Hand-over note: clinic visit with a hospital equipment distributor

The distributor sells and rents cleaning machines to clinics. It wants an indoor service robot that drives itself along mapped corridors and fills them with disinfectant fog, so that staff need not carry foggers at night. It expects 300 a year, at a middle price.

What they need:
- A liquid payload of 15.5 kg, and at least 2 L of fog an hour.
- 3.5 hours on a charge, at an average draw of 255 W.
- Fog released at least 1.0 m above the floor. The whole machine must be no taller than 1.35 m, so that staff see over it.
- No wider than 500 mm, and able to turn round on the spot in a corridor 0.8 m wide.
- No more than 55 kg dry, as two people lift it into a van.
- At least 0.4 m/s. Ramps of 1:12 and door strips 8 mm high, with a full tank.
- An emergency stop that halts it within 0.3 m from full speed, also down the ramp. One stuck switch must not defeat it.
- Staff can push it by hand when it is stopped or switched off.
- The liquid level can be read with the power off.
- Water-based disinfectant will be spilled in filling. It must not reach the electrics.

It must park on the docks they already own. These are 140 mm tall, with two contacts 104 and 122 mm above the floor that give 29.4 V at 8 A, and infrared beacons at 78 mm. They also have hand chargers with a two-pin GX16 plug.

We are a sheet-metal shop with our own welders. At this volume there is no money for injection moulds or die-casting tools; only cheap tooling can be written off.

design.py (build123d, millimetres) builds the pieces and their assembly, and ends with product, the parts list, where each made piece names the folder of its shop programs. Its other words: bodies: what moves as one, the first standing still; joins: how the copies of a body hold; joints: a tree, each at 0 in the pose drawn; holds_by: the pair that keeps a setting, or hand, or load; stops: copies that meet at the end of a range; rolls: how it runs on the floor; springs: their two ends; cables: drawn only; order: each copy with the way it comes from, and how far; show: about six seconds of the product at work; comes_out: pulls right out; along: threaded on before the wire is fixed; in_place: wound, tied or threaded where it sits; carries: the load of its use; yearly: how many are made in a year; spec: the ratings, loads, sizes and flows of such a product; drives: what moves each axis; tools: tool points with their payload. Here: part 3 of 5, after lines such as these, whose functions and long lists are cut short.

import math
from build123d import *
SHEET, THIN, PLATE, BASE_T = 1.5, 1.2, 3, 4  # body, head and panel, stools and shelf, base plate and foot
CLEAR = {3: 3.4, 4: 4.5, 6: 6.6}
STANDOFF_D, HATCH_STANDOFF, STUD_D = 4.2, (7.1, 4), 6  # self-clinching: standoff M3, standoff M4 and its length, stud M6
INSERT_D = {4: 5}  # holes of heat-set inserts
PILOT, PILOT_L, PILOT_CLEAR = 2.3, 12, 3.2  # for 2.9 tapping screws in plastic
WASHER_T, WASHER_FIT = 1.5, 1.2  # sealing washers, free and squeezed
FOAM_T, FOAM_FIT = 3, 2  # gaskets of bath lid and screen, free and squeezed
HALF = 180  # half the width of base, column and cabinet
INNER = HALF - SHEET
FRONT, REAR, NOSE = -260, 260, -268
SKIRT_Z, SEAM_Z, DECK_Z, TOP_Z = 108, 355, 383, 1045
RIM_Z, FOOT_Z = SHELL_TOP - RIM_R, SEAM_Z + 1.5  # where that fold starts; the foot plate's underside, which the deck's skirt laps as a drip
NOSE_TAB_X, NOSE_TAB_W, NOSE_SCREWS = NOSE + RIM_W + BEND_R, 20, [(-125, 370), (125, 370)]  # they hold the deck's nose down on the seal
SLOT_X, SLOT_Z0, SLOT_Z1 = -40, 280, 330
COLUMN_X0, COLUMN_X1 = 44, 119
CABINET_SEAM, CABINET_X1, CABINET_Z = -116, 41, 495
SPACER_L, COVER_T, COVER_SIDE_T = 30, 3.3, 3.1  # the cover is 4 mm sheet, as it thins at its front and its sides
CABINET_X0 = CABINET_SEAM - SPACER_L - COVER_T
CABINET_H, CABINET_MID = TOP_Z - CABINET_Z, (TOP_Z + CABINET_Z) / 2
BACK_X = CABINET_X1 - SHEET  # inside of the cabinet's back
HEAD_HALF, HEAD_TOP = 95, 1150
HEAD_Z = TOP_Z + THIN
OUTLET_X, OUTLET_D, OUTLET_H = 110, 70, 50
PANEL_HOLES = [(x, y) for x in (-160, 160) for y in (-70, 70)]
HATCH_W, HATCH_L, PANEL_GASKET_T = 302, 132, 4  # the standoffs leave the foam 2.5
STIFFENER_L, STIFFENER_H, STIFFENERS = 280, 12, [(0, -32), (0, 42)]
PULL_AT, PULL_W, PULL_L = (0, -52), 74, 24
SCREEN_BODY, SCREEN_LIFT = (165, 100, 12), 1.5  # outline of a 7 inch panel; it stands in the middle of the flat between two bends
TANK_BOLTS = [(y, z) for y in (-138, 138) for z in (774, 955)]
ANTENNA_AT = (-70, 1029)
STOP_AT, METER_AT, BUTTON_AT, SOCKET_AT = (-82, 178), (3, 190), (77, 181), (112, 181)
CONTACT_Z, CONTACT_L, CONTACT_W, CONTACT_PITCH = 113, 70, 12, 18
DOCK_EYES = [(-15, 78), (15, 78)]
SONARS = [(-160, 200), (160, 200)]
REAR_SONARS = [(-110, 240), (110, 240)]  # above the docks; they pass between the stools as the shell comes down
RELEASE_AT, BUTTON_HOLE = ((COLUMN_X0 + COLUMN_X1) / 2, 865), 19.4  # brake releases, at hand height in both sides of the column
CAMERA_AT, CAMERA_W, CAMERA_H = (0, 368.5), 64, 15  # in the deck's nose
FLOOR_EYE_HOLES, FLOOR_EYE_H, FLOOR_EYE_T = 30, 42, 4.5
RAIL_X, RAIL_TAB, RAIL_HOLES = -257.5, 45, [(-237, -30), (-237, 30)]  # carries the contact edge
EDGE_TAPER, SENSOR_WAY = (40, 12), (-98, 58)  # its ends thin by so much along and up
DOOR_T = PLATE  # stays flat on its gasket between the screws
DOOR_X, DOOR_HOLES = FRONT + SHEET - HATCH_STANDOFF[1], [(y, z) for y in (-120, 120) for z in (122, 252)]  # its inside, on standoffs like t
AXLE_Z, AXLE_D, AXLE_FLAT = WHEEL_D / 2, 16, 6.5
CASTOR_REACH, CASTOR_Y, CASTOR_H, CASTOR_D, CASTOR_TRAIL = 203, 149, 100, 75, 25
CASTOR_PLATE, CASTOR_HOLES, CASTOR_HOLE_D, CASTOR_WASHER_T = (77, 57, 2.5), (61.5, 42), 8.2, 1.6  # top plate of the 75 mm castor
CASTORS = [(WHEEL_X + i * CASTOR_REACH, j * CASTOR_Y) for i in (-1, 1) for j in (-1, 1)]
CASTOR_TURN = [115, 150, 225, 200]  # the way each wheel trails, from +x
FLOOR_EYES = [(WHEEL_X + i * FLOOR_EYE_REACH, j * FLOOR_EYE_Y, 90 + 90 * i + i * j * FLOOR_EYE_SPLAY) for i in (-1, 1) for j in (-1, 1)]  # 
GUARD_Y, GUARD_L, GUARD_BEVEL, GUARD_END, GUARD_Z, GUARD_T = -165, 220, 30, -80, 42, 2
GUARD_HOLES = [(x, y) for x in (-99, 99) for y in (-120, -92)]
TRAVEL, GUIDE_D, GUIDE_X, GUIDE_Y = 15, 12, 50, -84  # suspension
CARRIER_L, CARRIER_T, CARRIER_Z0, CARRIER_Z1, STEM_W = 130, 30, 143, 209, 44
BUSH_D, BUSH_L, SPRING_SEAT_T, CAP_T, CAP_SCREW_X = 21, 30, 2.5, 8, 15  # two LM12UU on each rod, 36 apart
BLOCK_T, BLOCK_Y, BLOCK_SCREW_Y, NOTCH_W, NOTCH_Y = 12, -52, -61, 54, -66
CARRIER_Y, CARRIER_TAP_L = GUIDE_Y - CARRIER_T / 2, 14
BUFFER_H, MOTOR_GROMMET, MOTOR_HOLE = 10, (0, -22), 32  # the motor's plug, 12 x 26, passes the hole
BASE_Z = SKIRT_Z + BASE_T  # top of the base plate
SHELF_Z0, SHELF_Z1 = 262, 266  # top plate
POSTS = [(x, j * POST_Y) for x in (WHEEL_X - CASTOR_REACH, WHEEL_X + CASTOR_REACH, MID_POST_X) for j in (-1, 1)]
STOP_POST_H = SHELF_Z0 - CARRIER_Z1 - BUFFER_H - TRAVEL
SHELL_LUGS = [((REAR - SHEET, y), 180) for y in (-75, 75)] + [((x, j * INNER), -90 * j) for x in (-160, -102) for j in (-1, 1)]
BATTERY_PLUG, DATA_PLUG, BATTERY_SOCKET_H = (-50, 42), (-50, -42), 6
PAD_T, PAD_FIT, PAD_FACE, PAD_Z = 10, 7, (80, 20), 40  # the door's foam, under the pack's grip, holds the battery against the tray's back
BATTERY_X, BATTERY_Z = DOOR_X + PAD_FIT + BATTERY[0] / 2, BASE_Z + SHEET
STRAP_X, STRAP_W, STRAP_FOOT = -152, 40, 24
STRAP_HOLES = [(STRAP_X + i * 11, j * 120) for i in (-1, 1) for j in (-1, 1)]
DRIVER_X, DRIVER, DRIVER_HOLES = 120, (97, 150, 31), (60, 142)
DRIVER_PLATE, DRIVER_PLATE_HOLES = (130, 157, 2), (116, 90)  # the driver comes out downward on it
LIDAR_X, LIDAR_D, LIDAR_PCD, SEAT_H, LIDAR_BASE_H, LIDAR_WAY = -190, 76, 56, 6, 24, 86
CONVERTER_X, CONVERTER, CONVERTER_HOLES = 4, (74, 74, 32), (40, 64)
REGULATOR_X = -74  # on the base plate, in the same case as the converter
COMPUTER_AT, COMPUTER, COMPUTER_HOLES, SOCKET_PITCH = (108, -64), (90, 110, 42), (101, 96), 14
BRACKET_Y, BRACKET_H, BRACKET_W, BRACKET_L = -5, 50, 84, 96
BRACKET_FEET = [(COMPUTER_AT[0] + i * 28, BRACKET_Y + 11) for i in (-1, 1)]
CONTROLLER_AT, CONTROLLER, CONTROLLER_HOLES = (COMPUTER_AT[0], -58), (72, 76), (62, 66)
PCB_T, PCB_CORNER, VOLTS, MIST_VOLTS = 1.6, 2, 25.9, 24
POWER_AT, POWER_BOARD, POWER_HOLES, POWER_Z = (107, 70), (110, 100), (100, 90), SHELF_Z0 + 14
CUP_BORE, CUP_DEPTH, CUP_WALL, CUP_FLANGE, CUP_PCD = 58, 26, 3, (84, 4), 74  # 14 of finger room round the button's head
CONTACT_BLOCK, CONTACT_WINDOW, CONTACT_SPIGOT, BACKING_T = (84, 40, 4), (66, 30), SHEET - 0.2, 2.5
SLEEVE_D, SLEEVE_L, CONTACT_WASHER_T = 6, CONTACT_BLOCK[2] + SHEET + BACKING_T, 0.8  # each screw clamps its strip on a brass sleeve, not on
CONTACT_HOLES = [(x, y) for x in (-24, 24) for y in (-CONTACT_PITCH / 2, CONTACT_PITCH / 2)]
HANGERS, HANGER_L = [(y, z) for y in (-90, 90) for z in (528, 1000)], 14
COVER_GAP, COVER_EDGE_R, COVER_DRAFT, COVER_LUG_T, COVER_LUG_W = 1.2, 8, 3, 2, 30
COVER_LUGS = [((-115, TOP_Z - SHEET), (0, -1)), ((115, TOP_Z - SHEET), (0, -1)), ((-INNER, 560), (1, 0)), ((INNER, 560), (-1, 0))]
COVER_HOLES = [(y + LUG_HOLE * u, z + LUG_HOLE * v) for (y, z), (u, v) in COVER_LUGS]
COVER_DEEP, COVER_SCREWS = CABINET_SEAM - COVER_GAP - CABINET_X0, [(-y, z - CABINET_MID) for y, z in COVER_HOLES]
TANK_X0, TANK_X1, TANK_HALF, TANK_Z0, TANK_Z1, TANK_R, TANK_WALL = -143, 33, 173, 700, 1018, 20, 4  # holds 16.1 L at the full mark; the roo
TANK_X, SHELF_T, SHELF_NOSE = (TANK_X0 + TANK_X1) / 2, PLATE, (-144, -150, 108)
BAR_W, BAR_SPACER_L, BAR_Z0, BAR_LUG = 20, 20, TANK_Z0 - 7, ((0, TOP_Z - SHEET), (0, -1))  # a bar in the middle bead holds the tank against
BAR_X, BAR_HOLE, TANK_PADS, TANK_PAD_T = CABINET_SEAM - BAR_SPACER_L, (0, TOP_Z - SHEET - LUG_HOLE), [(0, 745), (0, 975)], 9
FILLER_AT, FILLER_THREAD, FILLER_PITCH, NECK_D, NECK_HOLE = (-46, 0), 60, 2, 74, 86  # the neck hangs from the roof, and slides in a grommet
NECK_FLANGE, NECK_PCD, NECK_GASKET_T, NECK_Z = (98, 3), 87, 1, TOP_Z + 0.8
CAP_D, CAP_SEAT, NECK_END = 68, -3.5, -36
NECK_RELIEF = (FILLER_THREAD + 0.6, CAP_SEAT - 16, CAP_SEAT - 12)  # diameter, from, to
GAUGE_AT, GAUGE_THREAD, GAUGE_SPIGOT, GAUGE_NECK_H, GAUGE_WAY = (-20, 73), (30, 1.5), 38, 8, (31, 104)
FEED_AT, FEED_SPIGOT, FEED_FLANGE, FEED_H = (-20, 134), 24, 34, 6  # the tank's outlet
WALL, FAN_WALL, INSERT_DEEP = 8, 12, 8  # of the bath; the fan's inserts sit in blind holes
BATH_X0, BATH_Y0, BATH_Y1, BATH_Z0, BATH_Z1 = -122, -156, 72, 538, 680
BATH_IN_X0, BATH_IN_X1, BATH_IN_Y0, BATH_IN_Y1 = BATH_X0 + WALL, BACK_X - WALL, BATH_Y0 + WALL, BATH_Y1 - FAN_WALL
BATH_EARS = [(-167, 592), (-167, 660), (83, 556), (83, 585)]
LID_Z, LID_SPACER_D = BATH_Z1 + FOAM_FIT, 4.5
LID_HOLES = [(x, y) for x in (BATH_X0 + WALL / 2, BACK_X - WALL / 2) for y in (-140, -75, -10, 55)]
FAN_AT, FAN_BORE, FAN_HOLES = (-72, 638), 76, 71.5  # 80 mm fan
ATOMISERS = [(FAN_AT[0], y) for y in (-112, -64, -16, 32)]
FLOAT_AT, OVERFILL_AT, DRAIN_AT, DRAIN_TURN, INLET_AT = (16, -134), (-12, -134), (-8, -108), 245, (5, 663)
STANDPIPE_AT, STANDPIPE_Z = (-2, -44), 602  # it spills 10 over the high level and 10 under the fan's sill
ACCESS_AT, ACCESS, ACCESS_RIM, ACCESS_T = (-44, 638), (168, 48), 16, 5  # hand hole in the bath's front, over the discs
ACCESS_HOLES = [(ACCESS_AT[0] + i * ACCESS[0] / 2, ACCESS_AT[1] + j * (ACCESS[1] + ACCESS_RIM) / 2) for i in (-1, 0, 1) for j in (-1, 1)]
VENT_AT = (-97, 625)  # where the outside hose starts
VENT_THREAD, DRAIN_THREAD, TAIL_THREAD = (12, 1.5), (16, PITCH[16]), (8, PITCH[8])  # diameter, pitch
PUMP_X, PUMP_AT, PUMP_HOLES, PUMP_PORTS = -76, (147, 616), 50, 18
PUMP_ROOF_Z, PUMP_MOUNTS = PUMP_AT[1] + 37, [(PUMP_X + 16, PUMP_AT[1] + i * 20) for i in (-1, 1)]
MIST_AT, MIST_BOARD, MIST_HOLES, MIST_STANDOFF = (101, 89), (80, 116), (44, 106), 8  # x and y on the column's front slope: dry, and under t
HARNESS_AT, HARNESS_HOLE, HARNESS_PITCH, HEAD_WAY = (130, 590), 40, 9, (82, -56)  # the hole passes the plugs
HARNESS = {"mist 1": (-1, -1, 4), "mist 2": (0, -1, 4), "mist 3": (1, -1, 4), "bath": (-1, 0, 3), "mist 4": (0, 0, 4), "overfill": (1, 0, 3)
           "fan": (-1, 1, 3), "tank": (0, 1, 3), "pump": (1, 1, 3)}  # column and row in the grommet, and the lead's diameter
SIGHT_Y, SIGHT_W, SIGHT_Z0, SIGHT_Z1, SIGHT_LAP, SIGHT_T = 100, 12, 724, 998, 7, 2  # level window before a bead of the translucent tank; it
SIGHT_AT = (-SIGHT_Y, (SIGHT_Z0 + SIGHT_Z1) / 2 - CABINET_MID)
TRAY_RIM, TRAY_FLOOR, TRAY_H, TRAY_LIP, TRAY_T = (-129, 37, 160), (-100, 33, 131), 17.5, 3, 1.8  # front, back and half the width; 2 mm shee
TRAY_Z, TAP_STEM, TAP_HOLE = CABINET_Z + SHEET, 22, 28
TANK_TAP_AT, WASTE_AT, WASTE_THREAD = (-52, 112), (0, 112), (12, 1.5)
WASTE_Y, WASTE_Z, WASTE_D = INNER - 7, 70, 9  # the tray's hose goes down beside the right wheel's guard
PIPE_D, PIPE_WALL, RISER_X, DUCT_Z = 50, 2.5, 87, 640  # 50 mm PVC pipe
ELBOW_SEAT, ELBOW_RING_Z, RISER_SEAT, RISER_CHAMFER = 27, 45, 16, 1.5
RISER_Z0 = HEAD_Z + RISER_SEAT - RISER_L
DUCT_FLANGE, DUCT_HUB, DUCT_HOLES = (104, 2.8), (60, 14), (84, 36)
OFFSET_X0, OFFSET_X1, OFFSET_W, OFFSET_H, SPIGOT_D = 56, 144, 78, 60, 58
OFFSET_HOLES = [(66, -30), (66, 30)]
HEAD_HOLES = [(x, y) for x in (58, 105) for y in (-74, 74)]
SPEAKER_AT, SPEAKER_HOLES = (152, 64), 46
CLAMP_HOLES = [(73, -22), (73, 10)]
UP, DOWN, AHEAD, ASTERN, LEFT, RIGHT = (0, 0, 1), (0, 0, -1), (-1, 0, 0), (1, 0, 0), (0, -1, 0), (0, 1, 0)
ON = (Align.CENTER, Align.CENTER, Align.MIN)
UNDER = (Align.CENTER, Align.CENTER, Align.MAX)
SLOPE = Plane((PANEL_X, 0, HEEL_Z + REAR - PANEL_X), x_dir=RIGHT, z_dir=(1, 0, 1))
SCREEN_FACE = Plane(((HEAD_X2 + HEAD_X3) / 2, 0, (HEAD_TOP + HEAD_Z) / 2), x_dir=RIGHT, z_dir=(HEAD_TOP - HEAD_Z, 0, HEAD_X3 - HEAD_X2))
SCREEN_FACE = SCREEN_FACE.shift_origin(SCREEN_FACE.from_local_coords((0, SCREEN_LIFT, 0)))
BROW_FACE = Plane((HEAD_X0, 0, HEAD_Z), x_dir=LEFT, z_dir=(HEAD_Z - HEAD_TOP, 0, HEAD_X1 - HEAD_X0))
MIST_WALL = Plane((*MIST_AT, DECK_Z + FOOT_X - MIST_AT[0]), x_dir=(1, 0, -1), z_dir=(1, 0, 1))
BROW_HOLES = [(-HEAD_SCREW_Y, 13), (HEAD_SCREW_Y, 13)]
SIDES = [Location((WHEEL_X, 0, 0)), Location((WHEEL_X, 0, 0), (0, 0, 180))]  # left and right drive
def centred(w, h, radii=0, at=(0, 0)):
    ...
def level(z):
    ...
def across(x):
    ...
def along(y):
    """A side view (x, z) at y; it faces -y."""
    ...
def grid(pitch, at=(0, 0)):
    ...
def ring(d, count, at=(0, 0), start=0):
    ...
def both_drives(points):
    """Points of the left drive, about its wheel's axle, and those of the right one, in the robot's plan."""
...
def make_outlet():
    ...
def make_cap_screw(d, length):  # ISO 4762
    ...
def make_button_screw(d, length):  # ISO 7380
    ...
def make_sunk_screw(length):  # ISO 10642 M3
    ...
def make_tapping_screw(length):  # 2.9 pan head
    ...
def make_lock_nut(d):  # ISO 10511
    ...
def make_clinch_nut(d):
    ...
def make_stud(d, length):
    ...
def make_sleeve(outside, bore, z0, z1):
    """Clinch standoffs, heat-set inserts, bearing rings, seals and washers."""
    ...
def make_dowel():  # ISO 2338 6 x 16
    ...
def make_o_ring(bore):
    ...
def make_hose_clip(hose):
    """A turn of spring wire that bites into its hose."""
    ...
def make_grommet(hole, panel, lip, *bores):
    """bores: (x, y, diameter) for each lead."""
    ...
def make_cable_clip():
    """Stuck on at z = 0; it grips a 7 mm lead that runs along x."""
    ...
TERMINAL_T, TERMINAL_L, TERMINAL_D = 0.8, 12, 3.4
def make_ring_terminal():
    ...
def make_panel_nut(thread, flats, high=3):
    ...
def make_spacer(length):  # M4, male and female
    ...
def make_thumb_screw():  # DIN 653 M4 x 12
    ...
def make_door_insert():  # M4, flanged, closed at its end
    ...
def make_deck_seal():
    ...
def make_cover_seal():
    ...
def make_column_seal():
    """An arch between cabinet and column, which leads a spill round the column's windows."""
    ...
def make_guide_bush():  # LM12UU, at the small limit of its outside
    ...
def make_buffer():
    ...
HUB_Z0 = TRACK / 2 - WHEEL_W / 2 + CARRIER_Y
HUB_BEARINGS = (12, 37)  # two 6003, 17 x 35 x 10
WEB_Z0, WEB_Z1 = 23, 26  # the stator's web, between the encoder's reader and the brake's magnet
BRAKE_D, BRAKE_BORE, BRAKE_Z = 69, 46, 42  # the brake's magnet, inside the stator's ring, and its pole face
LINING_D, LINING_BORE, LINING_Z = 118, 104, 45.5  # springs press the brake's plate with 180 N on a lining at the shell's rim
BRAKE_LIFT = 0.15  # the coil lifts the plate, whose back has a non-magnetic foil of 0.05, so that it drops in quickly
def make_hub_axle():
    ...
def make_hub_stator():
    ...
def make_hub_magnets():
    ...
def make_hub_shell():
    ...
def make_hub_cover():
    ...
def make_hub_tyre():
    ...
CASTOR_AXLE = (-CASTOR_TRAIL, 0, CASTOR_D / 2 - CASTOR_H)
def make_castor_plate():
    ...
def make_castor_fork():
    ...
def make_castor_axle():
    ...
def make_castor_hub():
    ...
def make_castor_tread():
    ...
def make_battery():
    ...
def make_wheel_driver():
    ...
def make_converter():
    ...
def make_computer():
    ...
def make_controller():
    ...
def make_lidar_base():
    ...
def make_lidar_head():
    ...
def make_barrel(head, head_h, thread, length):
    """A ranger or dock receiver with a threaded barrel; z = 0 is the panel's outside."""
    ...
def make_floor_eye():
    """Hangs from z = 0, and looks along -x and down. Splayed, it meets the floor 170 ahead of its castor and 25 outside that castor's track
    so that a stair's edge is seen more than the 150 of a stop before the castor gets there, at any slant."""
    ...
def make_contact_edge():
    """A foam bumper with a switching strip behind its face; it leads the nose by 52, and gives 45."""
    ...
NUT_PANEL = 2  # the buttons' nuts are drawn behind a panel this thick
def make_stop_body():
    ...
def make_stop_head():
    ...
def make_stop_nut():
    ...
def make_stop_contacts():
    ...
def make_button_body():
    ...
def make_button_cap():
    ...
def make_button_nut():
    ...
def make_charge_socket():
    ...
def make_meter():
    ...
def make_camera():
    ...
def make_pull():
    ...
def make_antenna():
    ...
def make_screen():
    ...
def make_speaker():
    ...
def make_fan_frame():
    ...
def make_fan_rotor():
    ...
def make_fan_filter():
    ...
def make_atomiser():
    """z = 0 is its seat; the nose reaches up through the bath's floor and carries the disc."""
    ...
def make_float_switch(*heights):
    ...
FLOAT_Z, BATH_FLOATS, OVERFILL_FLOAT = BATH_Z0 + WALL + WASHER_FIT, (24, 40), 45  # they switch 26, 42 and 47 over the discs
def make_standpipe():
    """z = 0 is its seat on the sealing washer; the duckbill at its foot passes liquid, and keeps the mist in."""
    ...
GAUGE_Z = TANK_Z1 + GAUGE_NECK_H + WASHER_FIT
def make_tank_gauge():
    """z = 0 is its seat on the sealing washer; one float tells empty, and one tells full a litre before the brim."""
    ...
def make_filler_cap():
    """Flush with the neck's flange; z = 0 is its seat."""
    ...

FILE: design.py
def make_strainer():
    with BuildPart() as basket:
        revolve(section([(0, -45), (44, -45), (52, 0), (57, 0), (57, 1.5), (50, 1.5), (42, -44), (0, -44)]), Axis.Z)
        holes(level(-45), [(0, 0), *ring(14, 6), *ring(30, 10)], 5)
    return basket.part


PUMP_PORT_Z, PUMP_PORT_Y = 12, 22


def make_pump():
    """z = 0 is its flange; the head stands on it and its two tails point to +y."""
    tails = [(-PUMP_PORTS / 2, PUMP_PORT_Z), (PUMP_PORTS / 2, PUMP_PORT_Z)]
    with BuildPart() as pump:
        extrude(centred(16, PUMP_HOLES + 10, 7), 2.5)
        extrude(centred(40, 2 * PUMP_PORT_Y - 4, 10), 23)
        Cylinder(14, 42, align=UNDER)
        with BuildSketch(along(PUMP_PORT_Y + 10)), Locations(*tails):
            Circle(2.4)
        extrude(amount=14)
        holes(along(PUMP_PORT_Y + 10), tails, 3, 32)
        extrude(level(PUMP_PORT_Z) * centred(PUMP_PORTS + 3, 4), 1.6, both=True, mode=Mode.SUBTRACT)  # the tube round the rollers
        holes(Plane.XY, [(0, -PUMP_HOLES / 2), (0, PUMP_HOLES / 2)], CLEAR[3], 2.5)
    return pump.part


def make_hose_tail():
    """z = 0 is its seat on the sealing washer."""
    d = TAIL_THREAD[0]
    with BuildPart() as tail:
        revolve(section([(3, -11), (d, -11), (d, 0), (13, 0), (13, 4), (4.8, 4), (4.8, 11), (5.3, 11), (4.2, 15), (3, 15)]), Axis.Z)
    return tail.part


VENT_REACH, VENT_DROP, TAP_DROP, TAP_REACH, TAIL_D, FITTING_L = 35, 20, 54, 40, 8.6, 9


def make_vent_elbow():
    """z = 0 is its seat on the sealing washer; its tail points to +x."""
    d = VENT_THREAD[0]
    with BuildPart() as elbow:
        revolve(section([(0, -FITTING_L), (d, -FITTING_L), (d, 0), (18, 0), (18, 4), (14, 4), (14, VENT_REACH + 5), (10, VENT_REACH + 7), (0, VENT_REACH + 7)]), Axis.Z)
        with Locations(at((0, 0, VENT_REACH), ASTERN)):
            Cylinder(TAIL_D / 2, VENT_DROP, align=ON)
            Cylinder(3, VENT_DROP, align=ON, mode=Mode.SUBTRACT)
        holes(level(-FITTING_L), [(0, 0)], 6.4, FITTING_L + VENT_REACH + 3.5)
    return elbow.part


TAP_PLUG_X, VALVE_DROP, VALVE_L, TANK_TAP_DROP, TANK_TAP_TOP, WASTE_L = 17, 18, 44, 16, 30, 28


def plug_branch(z, tail, bore):
    """The side arm of a valve, with the plug's seat and a hose tail that points to +x."""
    with Locations(at((0, 0, z), ASTERN)):
        Cylinder(9, TAP_REACH - 13, align=ON)
        Cylinder(tail / 2, TAP_REACH, align=ON)
        Cylinder(bore / 2, TAP_REACH, align=ON, mode=Mode.SUBTRACT)
    holes(along(0), [(TAP_PLUG_X, z)], 11.1, 9)


def make_tap_body():
    """z = 0 is its seat on the sealing washer. The arm swivels on a hollow stem, whose hexagon lies under the cabinet, free for a spanner."""
    d = DRAIN_THREAD[0]
    with BuildPart() as body:
        revolve(section([(0, -FITTING_L), (d, -FITTING_L), (d, 0), (TAP_STEM, 0), (TAP_STEM, TAP_DROP - 10), (19, TAP_DROP - 9), (19, TAP_DROP + 9), (0, TAP_DROP + 9)]), Axis.Z)
        hexagon(14, TAP_DROP + 9, TAP_DROP + 15)
        plug_branch(TAP_DROP, TAIL_D, 6)
        holes(level(-FITTING_L), [(0, 0)], 8, FITTING_L + TAP_DROP + 4)
    return body.part

def make_tank_valve():
    """A tee under the tank: straight on to the tank's tap, and through the plug to the pump. z = 0 is its seat on the sealing washer."""
    d, body_l = DRAIN_THREAD[0], VALVE_L - 14
    with BuildPart() as body:
        revolve(section([(0, -FITTING_L), (d, -FITTING_L), (d, 0), (22, 0), (22, 2), (19, 2), (19, body_l), (TAIL_D, body_l), (TAIL_D, VALVE_L), (0, VALVE_L)]), Axis.Z)
        hexagon(20, 2, 7)
        plug_branch(VALVE_DROP, 4.8, 3)
        holes(Plane.XY, [(0, 0)], 6.4, VALVE_L)
    return body.part


def make_tank_tap():
    """Through the floors of cabinet and tray; z = 0 is its flange's seat."""
    d = DRAIN_THREAD[0]
    with BuildPart() as body:
        revolve(section([(0, -TANK_TAP_TOP), (TAIL_D, -TANK_TAP_TOP), (TAIL_D, -14), (d, -14), (d, 0), (19, 0), (19, TANK_TAP_DROP + 10), (0, TANK_TAP_DROP + 10)]), Axis.Z)
        hexagon(22, 0, 4)
        plug_branch(TANK_TAP_DROP, TAIL_D, 6)
        holes(level(-TANK_TAP_TOP), [(0, 0)], 6.4, TANK_TAP_TOP + TANK_TAP_DROP + 4)
    return body.part


def make_tray_waste():
    """z = 0 is its seat on the sealing washer."""
    d = WASTE_THREAD[0]
    with BuildPart() as waste:
        revolve(section([(9, 1), (18, 1), (18, 0), (d, 0), (d, -12), (6.6, -12), (6.6, -WASTE_L), (5, -WASTE_L), (5, -3)]), Axis.Z)
    return waste.part


def make_tap_plug():
    """Turns about z; drawn open."""
    with BuildPart() as plug:
        revolve(section([(0, -10.2), (14, -10.2), (14, -9.1), (11, -9.1), (11, 9.1), (14, 9.1), (14, 12), (0, 12)]), Axis.Z)
        extrude(level(12) * centred(22, 4, 1.5), 12)
        holes(Plane.YZ, [(0, 0)], 6, 7)
    return plug.part


def make_duct_elbow():
    """Its chamfered spigot points to -x and its push-fit socket up."""
    reach, seat, bore, top = RISER_X - 22, ELBOW_SEAT, PIPE_D + 0.4, ELBOW_RING_Z + 8
    groove, a, b = PIPE_D + 2 * GROOVE_H, ELBOW_RING_Z - GROOVE_W / 2, ELBOW_RING_Z + GROOVE_W / 2
    with BuildPart() as elbow:
        with BuildLine() as path:
            FilletPolyline((-reach, 0, 0), (0, 0, 0), (0, 0, seat), radius=seat - 1)
        with BuildSketch(across(-reach)):
            Circle(PIPE_D / 2)
            Circle(PIPE_D / 2 - PIPE_WALL, mode=Mode.SUBTRACT)
        sweep(path=path.line)
        chamfer(elbow.faces().sort_by(Axis.X)[0].outer_wire().edges(), RISER_CHAMFER)
        revolve(section([(PIPE_D - 2, seat - 0.5), (PIPE_D + 8, seat - 0.5), (PIPE_D + 8, top), (bore + 4, top), (bore, top - 4), (bore, b), (groove, b), (groove, a), (bore, a), (bore, seat), (PIPE_D - 2, seat)]), Axis.Z)
    return elbow.part


VENT_WAY = Vector(-0.35, 0, -1).normalized()
TAP_WAY = Vector(math.cos(math.radians(DRAIN_TURN)), math.sin(math.radians(DRAIN_TURN)), 0)
VENT_SEAT, TAP_SEAT = Vector(VENT_AT[0], BATH_Y0 - WASHER_FIT, VENT_AT[1]), Vector(*DRAIN_AT, BATH_Z0 - WASHER_FIT)
FEED_SEAT, INLET_SEAT = Vector(*FEED_AT, TANK_Z0 - FEED_H - WASHER_FIT), Vector(INLET_AT[0], BATH_Y1 + WASHER_FIT, INLET_AT[1])
VENT_TAIL = VENT_SEAT - (0, VENT_REACH, 0) + VENT_WAY * (VENT_DROP - 12)  # where the hoses end
TAP_TAIL = TAP_SEAT - (0, 0, TAP_DROP) + TAP_WAY * (TAP_REACH - 12)
FEED_TAIL, INLET_TAIL = FEED_SEAT - (TAP_REACH - 12, 0, VALVE_DROP), INLET_SEAT + (0, 5, 0)
WASTE_SEAT = Vector(*WASTE_AT, TRAY_Z + TRAY_T + WASHER_FIT)
DUMP_TAILS, WASTE_TAIL = (FEED_SEAT - (0, 0, VALVE_L - 12), Vector(*TANK_TAP_AT, CABINET_Z + TANK_TAP_TOP - 12)), WASTE_SEAT - (0, 0, WASTE_L - 12)
PUMP_TAILS = [(PUMP_X - PUMP_PORT_Z, PUMP_AT[0] + j * PUMP_PORTS / 2) for j in (1, -1)]  # suction, delivery
PUMP_TAILS_Z = PUMP_AT[1] + PUMP_PORT_Y


def make_level_hose():
    start, end = VENT_TAIL, TAP_TAIL
    with BuildPart() as hose:
        with BuildLine() as path:
            first, last = Line(start, start + VENT_WAY * 12), Line(end + TAP_WAY * 12, end)  # on the tails
            Spline(first @ 1, (-96, -193, 574), (-68, -191, 540), (-42, -177, 506), last @ 0, tangents=(VENT_WAY, -TAP_WAY))
        with BuildSketch(Plane(start, z_dir=VENT_WAY)):
            Circle(6)
            Circle(4, mode=Mode.SUBTRACT)
        sweep(path=path.wire())
    return hose.part


def bent_hose(outside, bore, radius, *corners):
    """A hose along straight runs; the first is upright."""
    with BuildPart() as hose:
        with BuildLine() as path:
            FilletPolyline(*corners, radius=radius)
        with BuildSketch(Plane(corners[0])):
            Circle(outside / 2)
            Circle(bore / 2, mode=Mode.SUBTRACT)
        sweep(path=path.wire())
    return hose.part


def pump_hose(tail, via, end):
    return bent_hose(7, 4, 13, (*tail, PUMP_TAILS_Z), (*tail, end.Z), *[(*p, end.Z) for p in via], end)


def make_suction_hose():
    return pump_hose(PUMP_TAILS[0], [(-74, FEED_AT[1])], FEED_TAIL)


def make_dosing_hose():
    return pump_hose(PUMP_TAILS[1], [(-66, 114), (INLET_AT[0], 114)], INLET_TAIL)


def make_dump_hose():
    return bent_hose(12, 8, 40, DUMP_TAILS[0], (*FEED_AT, 604), (*TANK_TAP_AT, 552), DUMP_TAILS[1])


def make_waste_hose():
    x = WASTE_AT[0]
    return bent_hose(WASTE_D, 6, 30, WASTE_TAIL, (*WASTE_AT, 345), (x, WASTE_Y, 285), (x, WASTE_Y, WASTE_Z))


# ---- Where the copies stand

def in_drives(*places):
    return [side * place for side in SIDES for place in places]


FRAME_FEET = POSTS + both_drives(GUIDES + BLOCK_HOLES)
FRAME_HEADS = POSTS[:2] + both_drives(GUIDES + BLOCK_HOLES)
HUBS = in_drives(at((0, CARRIER_Y, AXLE_Z), LEFT, ASTERN))
FORKS = [Location((x, y, CASTOR_H), (0, 0, turn - 180)) for (x, y), turn in zip(CASTORS, CASTOR_TURN)]
ROLLERS = [fork * at(CASTOR_AXLE, RIGHT) for fork in FORKS]
REAR_OUT, REAR_IN = across(REAR), across(REAR - SHEET)
STOP_SEAT = across(REAR - CUP_DEPTH)
STRIP_FACE = across(REAR + CONTACT_BLOCK[2])
CONTACT_SCREWS = [(y, CONTACT_Z + z) for y, z in CONTACT_HOLES]
CONTACT_NUT_H = 2.4
BACKING_FACE = REAR_IN.offset(-BACKING_T)
TERMINAL_FACE = BACKING_FACE.offset(-CONTACT_WASHER_T - CONTACT_NUT_H)
TERMINAL_X = TERMINAL_FACE.origin.X - TERMINAL_D / 2
PANEL_FACE = SLOPE.offset(HATCH_STANDOFF[1] - SHEET)
PANEL_GASKET_FACE = SLOPE.offset((HATCH_STANDOFF[1] - SHEET - PANEL_GASKET_T) / 2)  # the foam is drawn free; both sheets press into it alike
SCREEN_SEAT = SCREEN_FACE.offset(FOAM_FIT)
CLAMP_TURN = Location((0, CLAMP_HOLES[0][1] + CLAMP_HOLES[1][1], 0), (0, 0, 180))
VENT, TAP = at(VENT_SEAT, LEFT, VENT_WAY), at(TAP_SEAT, DOWN, TAP_WAY)
INLET, VALVE, TANK_TAP = at(INLET_SEAT, RIGHT), at(FEED_SEAT, DOWN, AHEAD), at((*TANK_TAP_AT, CABINET_Z), DOWN, RIGHT)
SEAL = Pos(0, 0, -WASHER_T)
TAP_PLUG = TAP * at((TAP_PLUG_X, 0, TAP_DROP), LEFT, ASTERN)
VALVE_PLUG = VALVE * at((TAP_PLUG_X, 0, VALVE_DROP), RIGHT, ASTERN)  # open
TANK_TAP_PLUG = TANK_TAP * at((TAP_PLUG_X, 0, TANK_TAP_DROP), LEFT, UP)  # shut
MIST_FACE = MIST_WALL.offset(MIST_STANDOFF)
COVER = at((CABINET_SEAM - COVER_GAP, 0, CABINET_MID), AHEAD, LEFT)
RELEASES = {"right": at((RELEASE_AT[0], HALF, RELEASE_AT[1]), RIGHT, ASTERN), "left": at((RELEASE_AT[0], -HALF, RELEASE_AT[1]), LEFT, ASTERN)}
LIDAR_Z = SHELF_Z1 + SEAT_H
CONTROLLER_Z = SHELF_Z1 + BRACKET_H - SHEET + 8
CABLE_CLIPS = [(4, BATTERY_PLUG[1]), (130, BATTERY_PLUG[1]), (40, MOTOR_GROMMET[1]), (40, -MOTOR_GROMMET[1])]

if __name__ == "__main__":
    m6x16, m4x8, m3x6, m3x8_sunk = make_cap_screw(6, 16), make_cap_screw(4, 8), make_button_screw(3, 6), make_sunk_screw(8)
    m4x10, m4x8_button, m4x6_button = make_button_screw(4, 10), make_button_screw(4, 8), make_button_screw(4, 6)
    clinch3, clinch4, clinch6 = make_clinch_nut(3), make_clinch_nut(4), make_clinch_nut(6)
    standoff, hatch_standoff = make_sleeve(STANDOFF_D, 3, 0, 8), make_sleeve(HATCH_STANDOFF[0], 4, 0, HATCH_STANDOFF[1])
    button_body, button_cap, button_nut = make_button_body(), make_button_cap(), make_button_nut()

    def many(piece, places):
        return [place * piece for place in places]

    assembly = Compound(children=[
        Location() * make_base_plate(),  # Base plate-1
        *many(make_grommet(MOTOR_HOLE, BASE_T, MOTOR_HOLE + 6, (0, 0, 15)), on(level(BASE_Z), both_drives([MOTOR_GROMMET]))),  # Motor grommet
        Pos(*SENSOR_WAY, BASE_Z) * make_grommet(20, BASE_T, 25, (-3, 0, 3), (3, 0, 3)),  # Sensor grommet-1
        *many(make_frame_post(), on(level(BASE_Z), POSTS)),  # Frame post
        *many(m6x16, on(level(SKIRT_Z), FRAME_FEET, True)),  # Base plate screw
        *many(make_castor_pad(), on(level(CASTOR_H), CASTORS)),  # Castor pad
        *many(make_castor_plate(), on(level(CASTOR_H), CASTORS)),  # Castor plate
        *many(make_castor_fork(), FORKS),  # Castor fork
        *many(make_castor_axle(), ROLLERS),  # Castor axle
        *many(make_castor_hub(), ROLLERS),  # Castor hub
        *many(make_castor_tread(), ROLLERS),  # Castor tread
        *many(make_stud(STUD_D, 25), on(level(BASE_Z), CASTOR_BOLTS, True)),  # Castor stud
        *many(make_sleeve(12, 6.4, 0, CASTOR_WASHER_T), on(level(CASTOR_H - CASTOR_PLATE[2]), CASTOR_BOLTS, True)),  # Castor washer
        *many(make_lock_nut(6), on(level(CASTOR_H - CASTOR_PLATE[2] - CASTOR_WASHER_T), CASTOR_BOLTS, True)),  # Castor nut
        *many(make_end_block(), in_drives(Pos(0, 0, BASE_Z), Pos(0, 0, SHELF_Z0 - BLOCK_T))),  # End block
        *many(make_guide_rod(), in_drives(*on(level(BASE_Z), GUIDES))),  # Guide rod
        *many(make_bump_ring(), in_drives(*on(level(BASE_Z + BLOCK_T), GUIDES))),  # Bump ring
        *many(make_wheel_carrier(), in_drives(Pos(0, GUIDE_Y, AXLE_Z))),  # Wheel carrier
        *many(make_guide_bush(), in_drives(*on(level(CARRIER_Z1), GUIDES), *on(level(CARRIER_Z0), GUIDES, True))),  # Guide bush
        *many(make_buffer(), in_drives(Pos(0, GUIDE_Y, CARRIER_Z1))),  # Buffer
        *many(make_sleeve(24, 13, 0, SPRING_SEAT_T), in_drives(*on(level(CARRIER_Z1), GUIDES))),  # Spring seat
        *many(make_spring(), in_drives(*on(level(CARRIER_Z1 + SPRING_SEAT_T), GUIDES))),  # Spring
        *many(make_stop_post(), in_drives(Pos(0, GUIDE_Y, SHELF_Z0 - STOP_POST_H))),  # Stop post
        *many(m6x16, in_drives(Pos(0, GUIDE_Y, SHELF_Z1))),  # Stop post screw
        *many(make_hub_axle(), HUBS),  # Hub axle
        *many(make_hub_stator(), HUBS),  # Hub stator
        *many(make_sleeve(64, 46, WEB_Z0 - 1.6, WEB_Z0), HUBS),  # Hub encoder reader
        *many(make_sleeve(60, 44, 17, 18), HUBS),  # Hub code ring
        *many(make_hub_magnets(), HUBS),  # Hub magnets
        *many(make_sleeve(BRAKE_D, BRAKE_BORE, WEB_Z1, BRAKE_Z), HUBS),  # Hub brake magnet
        *many(make_sleeve(LINING_D, BRAKE_BORE, BRAKE_Z, LINING_Z - BRAKE_LIFT), HUBS),  # Hub brake plate
        *many(make_sleeve(LINING_D, LINING_BORE, LINING_Z, 47), HUBS),  # Hub brake lining
        *many(make_sleeve(22.8, 17, 0, 10), [hub * Pos(0, 0, z) for hub in HUBS for z in HUB_BEARINGS]),  # Hub inner ring
        *many(make_sleeve(35, 22.9, 0, 10), [hub * Pos(0, 0, z) for hub in HUBS for z in HUB_BEARINGS]),  # Hub outer ring
        *many(make_sleeve(32, 20.6, HUB_Z0, HUB_Z0 + 5), HUBS),  # Hub seal
        *many(make_hub_cover(), HUBS),  # Hub cover
        *many(make_hub_shell(), HUBS),  # Hub shell
        *many(make_hub_tyre(), HUBS),  # Hub tyre
        *many(make_axle_cap(), in_drives(Pos(0, GUIDE_Y, AXLE_Z - AXLE_FLAT - CAP_T))),  # Axle cap
        *many(make_cap_screw(6, 20), in_drives(*on(level(AXLE_Z - AXLE_FLAT - CAP_T), [(-CAP_SCREW_X, GUIDE_Y), (CAP_SCREW_X, GUIDE_Y)], True))),  # Axle cap screw
        *many(make_wheel_guard(), SIDES),  # Wheel guard
        *many(m4x8_button, on(level(SKIRT_Z - GUARD_T), both_drives(GUARD_HOLES), True)),  # Guard screw
        *many(make_floor_eye(), [Location((x, y, SKIRT_Z), (0, 0, turn)) for x, y, turn in FLOOR_EYES]),  # Floor sensor
        *many(m4x8_button, on(level(SKIRT_Z - FLOOR_EYE_T), FLOOR_EYE_SCREWS, True)),  # Floor sensor screw
        Location() * make_edge_rail(),  # Edge rail-1
        *many(m4x6_button, on(level(SKIRT_Z - PLATE), RAIL_HOLES, True)),  # Edge rail screw
        Location() * make_contact_edge(),  # Contact edge-1
        Pos(BATTERY_X, 0, BASE_Z) * make_battery_tray(),  # Battery tray-1
        Pos(BATTERY_X, 0, BATTERY_Z) * make_battery(),  # Battery-1
        Pos(STRAP_X, 0, BATTERY_Z) * make_battery_strap(),  # Battery strap-1
        *many(m4x8_button, on(level(BATTERY_Z + SHEET), STRAP_HOLES)),  # Strap screw
        Pos(DRIVER_X, 0, SKIRT_Z - DRIVER_PLATE[2]) * make_driver_plate(),  # Driver plate-1
        *many(clinch4, on(level(SKIRT_Z - DRIVER_PLATE[2]), DRIVER_SCREWS, True)),  # Driver nut
        *many(m4x8_button, on(level(SKIRT_Z - DRIVER_PLATE[2]), DRIVER_PLATE_SCREWS, True)),  # Driver plate screw
        Pos(DRIVER_X, 0, SKIRT_Z) * make_wheel_driver(),  # Wheel driver-1
        *many(m4x8, on(level(SKIRT_Z + 3), DRIVER_SCREWS)),  # Driver screw
        Pos(REGULATOR_X, 0, BASE_Z) * make_converter(),  # Regulator-1
        *many(m4x8, on(level(BASE_Z + 4), REGULATOR_SCREWS)),  # Regulator screw
        Location() * make_top_plate(),  # Top plate-1
        *many(clinch6, on(level(SHELF_Z0), STOOL_SCREWS[::3], True)),  # Top plate nut
        *many(clinch4, on(level(SHELF_Z0), SHELF_NUTS, True)),  # Electronics nut
        *many(make_cable_clip(), on(level(SHELF_Z0), CABLE_CLIPS, True)),  # Cable clip
        *many(m6x16, on(level(SHELF_Z1), FRAME_HEADS)),  # Top plate screw
        Pos(LIDAR_X, 0, SHELF_Z1) * make_lidar_seat(),  # Lidar seat-1
        Pos(LIDAR_X, 0, LIDAR_Z) * make_lidar_base(),  # Lidar base-1
        Pos(LIDAR_X, 0, LIDAR_Z + LIDAR_BASE_H) * make_lidar_head(),  # Lidar head-1
        *many(make_cap_screw(3, 16), on(level(SHELF_Z0), LIDAR_SCREWS, True)),  # Lidar screw
        Pos(CONVERTER_X, 0, SHELF_Z1) * make_converter(),  # Converter-1
        *many(make_cap_screw(4, 12), on(level(SHELF_Z1 + 4), CONVERTER_SCREWS)),  # Converter screw
        Pos(*COMPUTER_AT, SHELF_Z1) * make_computer(),  # Computer-1
        *many(m4x10, on(level(SHELF_Z1 + PLATE), COMPUTER_SCREWS)),  # Computer screw
        Location() * make_controller_bracket(),  # Controller bracket-1
        *many(m4x8, on(level(SHELF_Z1 + SHEET), BRACKET_FEET)),  # Bracket screw
        *many(standoff, on(level(CONTROLLER_Z - 8), grid(CONTROLLER_HOLES, CONTROLLER_AT))),  # Controller standoff
        Pos(*CONTROLLER_AT, CONTROLLER_Z) * make_controller(),  # Motion controller-1
        *many(m3x6, on(level(CONTROLLER_Z + PCB_T), grid(CONTROLLER_HOLES, CONTROLLER_AT))),  # Controller screw
        *many(make_sleeve(STANDOFF_D, 3, 0, POWER_Z - SHELF_Z0), on(level(SHELF_Z0), grid(POWER_HOLES, POWER_AT))),  # Power board standoff
        Pos(*POWER_AT, POWER_Z) * make_power_board(),  # Power board-1
        *many(m3x6, on(level(POWER_Z + PCB_T), grid(POWER_HOLES, POWER_AT))),  # Power board screw
        Location() * make_left_stool(),  # Left stool-1
        Location() * make_right_stool(),  # Right stool-1
        *many(clinch6, on(level(FOOT_Z - PLATE), COLUMN_BOLTS, True)),  # Stool nut
        *many(make_dowel(), on(level(FOOT_Z - PLATE - 2), DOWELS)),  # Dowel
        *many(m6x16, on(level(SHELF_Z1 + PLATE), STOOL_SCREWS)),  # Stool screw
        Location() * make_base_rear(),  # Base rear-1
        Location() * make_base_front(),  # Base front-1
        Location() * make_base_brow(),  # Base brow-1
        Location() * make_base_left_side(),  # Base left side-1
        Location() * make_base_right_side(),  # Base right side-1
        *many(clinch4, on(across(NOSE_TAB_X + SHEET), NOSE_SCREWS)),  # Nose nut
        Pos(LIDAR_X, 0, SLOT_Z0) * make_grommet(LIDAR_WAY, SHEET, LIDAR_WAY + 10, (0, 0, LIDAR_D - 1.4)),  # Lidar grommet-1
        *many(make_shell_lug(), [Location((x, y, BASE_Z), (0, 0, turn)) for (x, y), turn in SHELL_LUGS]),  # Shell lug
        *many(clinch4, on(level(BASE_Z + SHEET), SHELL_HOLES)),  # Shell nut
        *many(m4x10, on(level(SKIRT_Z), SHELL_HOLES, True)),  # Shell screw
        *many(hatch_standoff, on(across(FRONT + SHEET), DOOR_HOLES, True)),  # Door standoff
        across((DOOR_X + FRONT - PANEL_GASKET_T) / 2).location * make_battery_gasket(),  # Battery gasket-1
        Location() * make_battery_door(),  # Battery door-1
        at((DOOR_X, 0, BATTERY_Z + PAD_Z), ASTERN, RIGHT) * make_battery_pad(),  # Battery pad-1
        *many(m4x8_button, on(across(DOOR_X - DOOR_T), DOOR_HOLES, True)),  # Door screw
        *many(make_stop_cup(), on(REAR_IN, [STOP_AT])),  # Stop cup
        *many(make_stud(3, 12), on(REAR_OUT, CUP_STUDS, True)),  # Cup stud
        *many(make_lock_nut(3), on(REAR_IN.offset(-CUP_FLANGE[1]), CUP_STUDS, True)),  # Cup nut
        *many(make_stop_body(), on(STOP_SEAT, [STOP_AT])),  # Stop button body
        *many(make_stop_head(), on(STOP_SEAT, [STOP_AT])),  # Stop button head
        *many(make_stop_nut(), on(STOP_SEAT.offset(NUT_PANEL - CUP_WALL), [STOP_AT])),  # Stop button nut
        *many(make_stop_contacts(), on(STOP_SEAT, [STOP_AT])),  # Stop button contacts
        *many(make_meter(), on(REAR_OUT, [METER_AT])),  # Battery meter
        *many(button_body, on(REAR_OUT, [BUTTON_AT])),  # Power button body
        *many(button_cap, on(REAR_OUT, [BUTTON_AT])),  # Power button cap
        *many(button_nut, on(REAR_IN.offset(NUT_PANEL), [BUTTON_AT])),  # Power button nut
        *many(make_charge_socket(), on(REAR_OUT, [SOCKET_AT])),  # Charge socket
        *many(make_panel_nut(16, 19), on(REAR_IN, [SOCKET_AT], True)),  # Charge socket nut
        *many(make_contact_block(), on(REAR_OUT, [(0, CONTACT_Z)])),  # Contact block
        *many(make_contact_backing(), on(REAR_IN, [(0, CONTACT_Z)], True)),  # Contact backing
        *many(make_contact_strip(), on(STRIP_FACE, [(0, CONTACT_Z + i * CONTACT_PITCH / 2) for i in (-1, 1)])),  # Contact strip
        *many(make_sunk_screw(20), on(STRIP_FACE.offset(PLATE), CONTACT_SCREWS)),  # Contact screw
        *many(make_sleeve(SLEEVE_D, 3.2, 0, SLEEVE_L), on(BACKING_FACE, CONTACT_SCREWS)),  # Contact sleeve
        *many(make_sleeve(9, 3.2, 0, CONTACT_WASHER_T), on(BACKING_FACE, CONTACT_SCREWS, True)),  # Contact washer
        *many(make_panel_nut(3, 5.5, CONTACT_NUT_H), on(BACKING_FACE.offset(-CONTACT_WASHER_T), CONTACT_SCREWS, True)),  # Contact nut
        *many(make_ring_terminal(), on(TERMINAL_FACE, CONTACT_SCREWS[:2], True)),  # Ring terminal
        *many(make_lock_nut(3), on(TERMINAL_FACE.offset(-TERMINAL_T), CONTACT_SCREWS[:2], True)),  # Terminal nut
        *many(make_barrel(13, 2, 10, 16), on(REAR_OUT, DOCK_EYES)),  # Dock receiver
        *many(make_panel_nut(10, 13), on(REAR_IN, DOCK_EYES, True)),  # Dock receiver nut
        *many(make_barrel(22, 2, 18, 20), on(across(FRONT), SONARS, True) + on(REAR_OUT, REAR_SONARS)),  # Ultrasonic ranger
        *many(make_panel_nut(18, 22), on(across(FRONT + SHEET), SONARS) + on(REAR_IN, REAR_SONARS, True)),  # Ranger nut
        Location() * make_deck_seal(),  # Deck seal-1
        Location() * make_foot_plate(),  # Foot plate-1
        Location() * make_deck(),  # Deck-1
        *many(make_nose_tube(), on(across(NOSE + SHEET), NOSE_SCREWS)),  # Nose tube
        *many(make_button_screw(4, 20), on(across(NOSE), NOSE_SCREWS, True)),  # Nose screw
        *many(make_camera(), on(across(NOSE), [CAMERA_AT], True)),  # Depth camera
        Pos(*WASTE_AT, DECK_Z) * make_grommet(16, SHEET, 21, (0, 0, WASTE_D)),  # Deck grommet-1
        Location() * make_left_side(),  # Left side-1
        Location() * make_right_side(),  # Right side-1
        *many(button_body, RELEASES.values()),  # Release button body
        *many(button_cap, RELEASES.values()),  # Release button cap
        *many(button_nut, [place * Pos(0, 0, NUT_PANEL - SHEET) for place in RELEASES.values()]),  # Release button nut
        Location() * make_column_front(),  # Column front-1
        Location() * make_column_back(),  # Column back-1
        Location() * make_column_crown(),  # Column crown-1
        *many(make_bolt_tube(), on(across(CABINET_X1), TANK_BOLTS)),  # Bolt tube
        *many(make_hanger_boss(), on(across(CABINET_X1), HANGERS)),  # Hanger boss
        *many(clinch4, on(level(TOP_Z - SHEET), HEAD_HOLES + OFFSET_HOLES, True)),  # Crown nut
        *many(hatch_standoff, on(SLOPE.offset(-SHEET), PANEL_HOLES)),  # Hatch standoff
        *many(make_cap_screw(6, 12), on(level(FOOT_Z + BASE_T), COLUMN_BOLTS)),  # Column screw
        PANEL_GASKET_FACE.location * make_panel_gasket(),  # Panel gasket-1
        PANEL_FACE.location * make_service_panel(),  # Service panel-1
        *many(make_panel_stiffener(), on(PANEL_FACE, STIFFENERS)),  # Panel stiffener

        *many(make_pull(), on(PANEL_FACE.offset(THIN), [PULL_AT])),  # Panel pull
        *many(m4x8_button, on(PANEL_FACE.offset(THIN), PANEL_HOLES)),  # Panel screw
        *many(make_antenna(), on(across(COLUMN_X1), [ANTENNA_AT])),  # Antenna
        Pos(RISER_X, 0, DUCT_Z) * make_duct_elbow(),  # Duct elbow-1
        at((COLUMN_X0, 0, DUCT_Z), ASTERN, RIGHT) * make_duct_flange(),  # Duct flange-1
        *many(clinch3, on(across(COLUMN_X0 + SHEET), DUCT_SCREWS)),  # Duct nut
        *many(m3x8_sunk, on(across(COLUMN_X0 - DUCT_FLANGE[1]), DUCT_SCREWS, True)),  # Duct screw
        Pos(RISER_X, 0, DUCT_Z + ELBOW_RING_Z) * make_o_ring(PIPE_D),  # Riser O-ring-1
        Pos(RISER_X, 0, RISER_Z0) * make_riser(),  # Riser-1
        Location() * make_column_seal(),  # Column seal-1
        Location() * make_cabinet_wrap(),  # Cabinet wrap-1
        Location() * make_cabinet_back(),  # Cabinet back-1
        Location() * make_tank_shelf(),  # Tank shelf-1
        Location() * make_pump_bracket(),  # Pump bracket-1
        *many(clinch4, on(along(INNER - SHEET), PUMP_MOUNTS)),  # Pump bracket nut
        *many(m4x8_button, on(along(HALF), PUMP_MOUNTS, True)),  # Pump bracket screw
        *many(make_cover_lug(), [at((CABINET_SEAM, *point), ASTERN, (0, *way)) for point, way in [*COVER_LUGS, BAR_LUG]]),  # Cover lug
        *many(clinch4, on(across(CABINET_SEAM + COVER_LUG_T), [*COVER_HOLES, BAR_HOLE])),  # Cover nut
        *many(clinch4, on(across(CABINET_X1), BATH_EARS)),  # Bath nut
        *many(clinch3, on(across(PUMP_X + SHEET), PUMP_SCREWS)),  # Pump nut
        *many(standoff, on(MIST_WALL, grid(MIST_HOLES))),  # Mist board standoff
        *many(make_grommet(HARNESS_HOLE, SHEET, HARNESS_HOLE + 6, *[(i * HARNESS_PITCH, -j * HARNESS_PITCH, d) for i, j, d in HARNESS.values()]), on(across(BACK_X), [HARNESS_AT], True)),  # Cabinet grommet
        Pos(*GAUGE_WAY, TANK_Z0) * make_grommet(10, SHELF_T, 12, (0, 0, 2.5)),  # Shelf grommet-1
        *many(make_button_screw(6, 16), on(across(BACK_X), HANGERS, True)),  # Hanger screw
        MIST_FACE.location * make_mist_board(),  # Mist board-1
        *many(m3x6, on(MIST_FACE.offset(PCB_T), grid(MIST_HOLES))),  # Mist board screw
        at((0, 0, TRAY_Z + TRAY_H), DOWN, ASTERN) * make_drip_tray(),  # Drip tray-1
        Pos(*DRAIN_AT, TRAY_Z + TRAY_T) * make_grommet(TAP_HOLE, TRAY_T, TAP_HOLE + 5, (0, 0, TAP_STEM - 1)),  # Tray grommet-1
        Pos(WASTE_SEAT) * make_tray_waste(),  # Tray waste-1
        Pos(WASTE_SEAT) * SEAL * make_sleeve(18, WASTE_THREAD[0], 0, WASHER_T),  # Waste seal-1
        at((*WASTE_AT, CABINET_Z), DOWN) * make_panel_nut(WASTE_THREAD[0], 17, 5),  # Waste nut-1
        Location() * make_waste_hose(),  # Waste hose-1
        Pos(WASTE_TAIL - (0, 0, 5)) * make_hose_clip(WASTE_D),  # Waste hose clip-1
        TANK_TAP * make_tank_tap(),  # Tank tap body-1
        TANK_TAP_PLUG * make_tap_plug(),  # Tank tap plug-1
        Pos(*TANK_TAP_AT, WASTE_SEAT.Z) * SEAL * make_sleeve(22, DRAIN_THREAD[0], 0, WASHER_T),  # Tank tap seal-1
        Pos(*TANK_TAP_AT, WASTE_SEAT.Z) * make_panel_nut(DRAIN_THREAD[0], 22, 5),  # Tank tap nut-1
        Location() * make_bath_floor(),  # Bath floor-1
        Location() * make_bath_front(),  # Bath front-1
        Location() * make_bath_back(),  # Bath back-1
        Location() * make_bath_vent_end(),  # Bath vent end-1
        Location() * make_bath_fan_end(),  # Bath fan end-1
        Location() * make_bath_baffle(),  # Bath baffle-1
        at((BACK_X, 0, DUCT_Z), AHEAD) * make_mist_socket(),  # Mist socket-1
        at((BACK_X - SOCKET_RING_Z, 0, DUCT_Z), AHEAD) * make_o_ring(PIPE_D),  # Socket O-ring-1
        *many(make_atomiser(), on(level(BATH_Z0 - WASHER_FIT), ATOMISERS)),  # Atomiser
        *many(make_sleeve(40, 30, 0, WASHER_T), on(level(BATH_Z0 - WASHER_FIT), ATOMISERS)),  # Atomiser seal
        *many(make_panel_nut(30, 36, 5), on(level(BATH_Z0 + WALL), ATOMISERS)),  # Atomiser nut
        Pos(*FLOAT_AT, FLOAT_Z) * make_float_switch(*BATH_FLOATS),  # Bath level switch-1
        Pos(*OVERFILL_AT, FLOAT_Z) * make_float_switch(OVERFILL_FLOAT),  # Overfill switch-1
        *many(make_sleeve(19, 10, 0, WASHER_T), on(level(FLOAT_Z - WASHER_T), [FLOAT_AT, OVERFILL_AT])),  # Level switch seal
        *many(make_panel_nut(10, 14, 5), on(level(BATH_Z0), [FLOAT_AT, OVERFILL_AT], True)),  # Level switch nut
        Pos(*STANDPIPE_AT, FLOAT_Z) * make_standpipe(),  # Standpipe-1
        Pos(*STANDPIPE_AT, FLOAT_Z) * SEAL * make_sleeve(22, DRAIN_THREAD[0], 0, WASHER_T),  # Standpipe seal-1
        *many(make_door_insert(), on(across(BATH_X0), ACCESS_HOLES, True)),  # Bath door insert
        Location() * make_door_gasket(),  # Door gasket-1
        Location() * make_bath_door(),  # Bath door-1
        *many(make_thumb_screw(), on(across(BATH_X0 - FOAM_FIT - ACCESS_T), ACCESS_HOLES, True)),  # Thumb screw
        *many(make_sleeve(INSERT_D[4], 4, -6, 0), on(along(BATH_Y1), FAN_SCREWS, True)),  # Fan insert
        *many(make_fan_frame(), on(along(BATH_Y1), [FAN_AT], True)),  # Fan frame
        *many(make_fan_rotor(), on(along(BATH_Y1), [FAN_AT], True)),  # Fan rotor
        *many(make_fan_filter(), on(along(BATH_Y1 + 25), [FAN_AT], True)),  # Fan filter
        *many(make_button_screw(4, 35), on(along(BATH_Y1 + 30), FAN_SCREWS, True)),  # Fan screw
        INLET * make_hose_tail(),  # Hose tail-1
        INLET * SEAL * make_sleeve(13, TAIL_THREAD[0], 0, WASHER_T),  # Tail seal-1
        Pos(0, 0, BATH_Z1) * make_bath_gasket(),  # Bath gasket-1
        *many(make_sleeve(LID_SPACER_D, PILOT_CLEAR, 0, FOAM_FIT), on(level(BATH_Z1), LID_HOLES)),  # Lid spacer
        Pos(0, 0, LID_Z) * make_bath_lid(),  # Bath lid-1
        *many(make_tapping_screw(19), on(level(LID_Z + WALL), LID_HOLES)),  # Lid screw
        *many(make_cap_screw(4, 12), on(across(BATH_IN_X1), BATH_EARS, True)),  # Bath screw
        VENT * make_vent_elbow(),  # Hose elbow-1
        VENT * SEAL * make_sleeve(18, VENT_THREAD[0], 0, WASHER_T),  # Elbow seal-1
        TAP * SEAL * make_sleeve(22, DRAIN_THREAD[0], 0, WASHER_T),  # Tap seal-1
        TAP * make_tap_body(),  # Drain tap body-1
        TAP_PLUG * make_tap_plug(),  # Drain tap plug-1
        Location() * make_level_hose(),  # Level hose-1
        at((PUMP_X, *PUMP_AT), AHEAD, LEFT) * make_pump(),  # Dosing pump-1
        *many(make_cap_screw(3, 8), on(across(PUMP_X - 2.5), PUMP_SCREWS, True)),  # Pump screw
        Location() * make_suction_hose(),  # Suction hose-1
        Location() * make_dosing_hose(),  # Dosing hose-1
        *many(make_hose_clip(7), [at(FEED_TAIL - (4, 0, 0), AHEAD), *on(level(PUMP_TAILS_Z + 4), PUMP_TAILS), at(INLET_TAIL + (0, 4, 0), RIGHT)]),  # Pump hose clip
        at(TAP_TAIL + TAP_WAY * 5, TAP_WAY) * make_hose_clip(12),  # Level hose clip-1
        Location() * make_dump_hose(),  # Dump hose-1
        *many(make_hose_clip(12), [Pos(DUMP_TAILS[0] - (0, 0, 5)), Pos(DUMP_TAILS[1] + (0, 0, 5))]),  # Dump hose clip
        Pos(TANK_X, 0, TANK_Z0) * make_tank(),  # Tank-1
        *many(make_tank_boss(), on(across(BACK_X), TANK_BOLTS)),  # Tank boss
        *many(make_button_screw(6, 60), on(across(COLUMN_X1), TANK_BOLTS)),  # Tank screw
        *many(make_tank_pad(), on(across(BACK_X), TANK_PADS, True)),  # Tank pad
        *many(make_spacer(BAR_SPACER_L), on(across(CABINET_SEAM), [BAR_HOLE], True)),  # Bar spacer
        Location() * make_tank_bar(),  # Tank bar-1
        *many(m4x10, on(across(BAR_X - PLATE), [BAR_HOLE], True)),  # Bar screw
        at((*FEED_AT, TANK_Z0), DOWN) * make_tank_outlet(),  # Tank outlet-1
        VALVE * make_tank_valve(),  # Tank valve body-1
        VALVE_PLUG * make_tap_plug(),  # Tank valve plug-1
        VALVE * SEAL * make_sleeve(22, DRAIN_THREAD[0], 0, WASHER_T),  # Valve seal-1
        Pos(*FILLER_AT, TANK_Z1) * make_grommet(NECK_HOLE, TANK_WALL, NECK_HOLE + 10, (0, 0, NECK_D - 1.4)),  # Tank grommet-1
        Pos(*FILLER_AT, TOP_Z) * make_filler_gasket(),  # Filler gasket-1
        Pos(*FILLER_AT, NECK_Z) * make_filler_neck(),  # Filler neck-1
        *many(clinch3, on(level(TOP_Z - SHEET), NECK_SCREWS, True)),  # Filler nut
        *many(m3x8_sunk, on(level(NECK_Z + NECK_FLANGE[1]), NECK_SCREWS)),  # Filler screw
        Pos(*FILLER_AT, NECK_Z + NECK_RELIEF[1]) * make_strainer(),  # Strainer-1
        Pos(*FILLER_AT, NECK_Z + CAP_SEAT) * make_filler_cap(),  # Filler cap-1
        Pos(*GAUGE_AT, GAUGE_Z) * make_tank_gauge(),  # Tank gauge-1
        Pos(*GAUGE_AT, GAUGE_Z) * SEAL * make_sleeve(40, GAUGE_THREAD[0], 0, WASHER_T),  # Gauge seal-1
        Pos(*GAUGE_AT, TANK_Z1) * make_gauge_neck(),  # Gauge neck-1
        *many(make_spacer(SPACER_L), on(across(CABINET_SEAM), COVER_HOLES, True)),  # Cover spacer
        COVER * make_front_cover(),  # Front cover-1
        COVER * Pos(*SIGHT_AT, COVER_DEEP - COVER_T - SIGHT_T) * make_sight_pane(),  # Sight pane-1
        Location() * make_cover_seal(),  # Cover seal-1
        *many(m4x10, on(across(CABINET_X0), COVER_HOLES, True)),  # Cover screw
        Location() * make_head_floor(),  # Head floor-1
        *many(clinch4, on(BROW_FACE.offset(-2 * THIN), BROW_HOLES, True)),  # Head floor nut
        *many(m4x8, on(level(HEAD_Z), HEAD_HOLES)),  # Head floor screw
        Pos(*HEAD_WAY, HEAD_Z) * make_grommet(20, SHEET + THIN, 25, (0, 0, 6)),  # Head grommet-1
        Pos(*SPEAKER_AT, HEAD_Z) * make_speaker(),  # Speaker-1
        *many(m3x6, on(level(TOP_Z), SPEAKER_SCREWS, True)),  # Speaker screw
        Pos(0, 0, HEAD_Z) * make_offset_block(),  # Offset block-1
        *many(make_cap_screw(4, 70), on(level(HEAD_Z + OFFSET_H), OFFSET_HOLES)),  # Offset block screw
        Location() * make_head_wrap(),  # Head wrap-1
        *many(make_head_side(), [Pos(0, THIN - HEAD_HALF, 0), Pos(0, HEAD_HALF, 0)]),  # Head side
        *many(clinch4, on(level(HEAD_Z + THIN), HEAD_LIP_HOLES)),  # Head lip nut
        SCREEN_FACE.location * make_screen_gasket(),  # Screen gasket-1
        SCREEN_SEAT.location * make_screen(),  # Touch screen-1
        *many(make_screen_clamp(), [SCREEN_SEAT.location, SCREEN_SEAT.location * CLAMP_TURN]),  # Screen clamp
        *many(m3x6, on(SCREEN_SEAT.offset(-SCREEN_BODY[2] - THIN), CLAMP_HOLES + [(-x, y) for x, y in CLAMP_HOLES], True)),  # Screen clamp screw
        *many(m4x6_button, on(level(TOP_Z), HEAD_LIP_HOLES, True) + on(BROW_FACE, BROW_HOLES)),  # Head screw
        Pos(OUTLET_X, 0, HEAD_TOP) * make_outlet(),  # Mist outlet-1
        Pos(OUTLET_X, 0, HEAD_TOP + OUTLET_RING_Z) * make_o_ring(SPIGOT_D - 4),  # Outlet O-ring-1
    ])


# ---- The product

WHITE, CREAM, BLACK, ZINC, STAINLESS = "#e4e6ea paint", "#e6e5e1 paint", "black paint", "zinc steel", "stainless steel"
DC01, S235, AL_SHEET, AL_BAR, POM = "steel DC01", "mild steel S235", "aluminium 5052-H32", "aluminium 6061-T6", "acetal (POM)"
NATURAL, BLACK_PLASTIC = "#e9e7dc plastic", "black plastic"
HUB = "hub servo motor wheel 150 x 45, 24 V 150 W, 5 N m, Hall sensors, 1024-line encoder and spring-applied brake 4 N m"
CASTOR = "black swivel castor 75 x 25, polyurethane on nylon, plate 77 x 57, 75 kg"
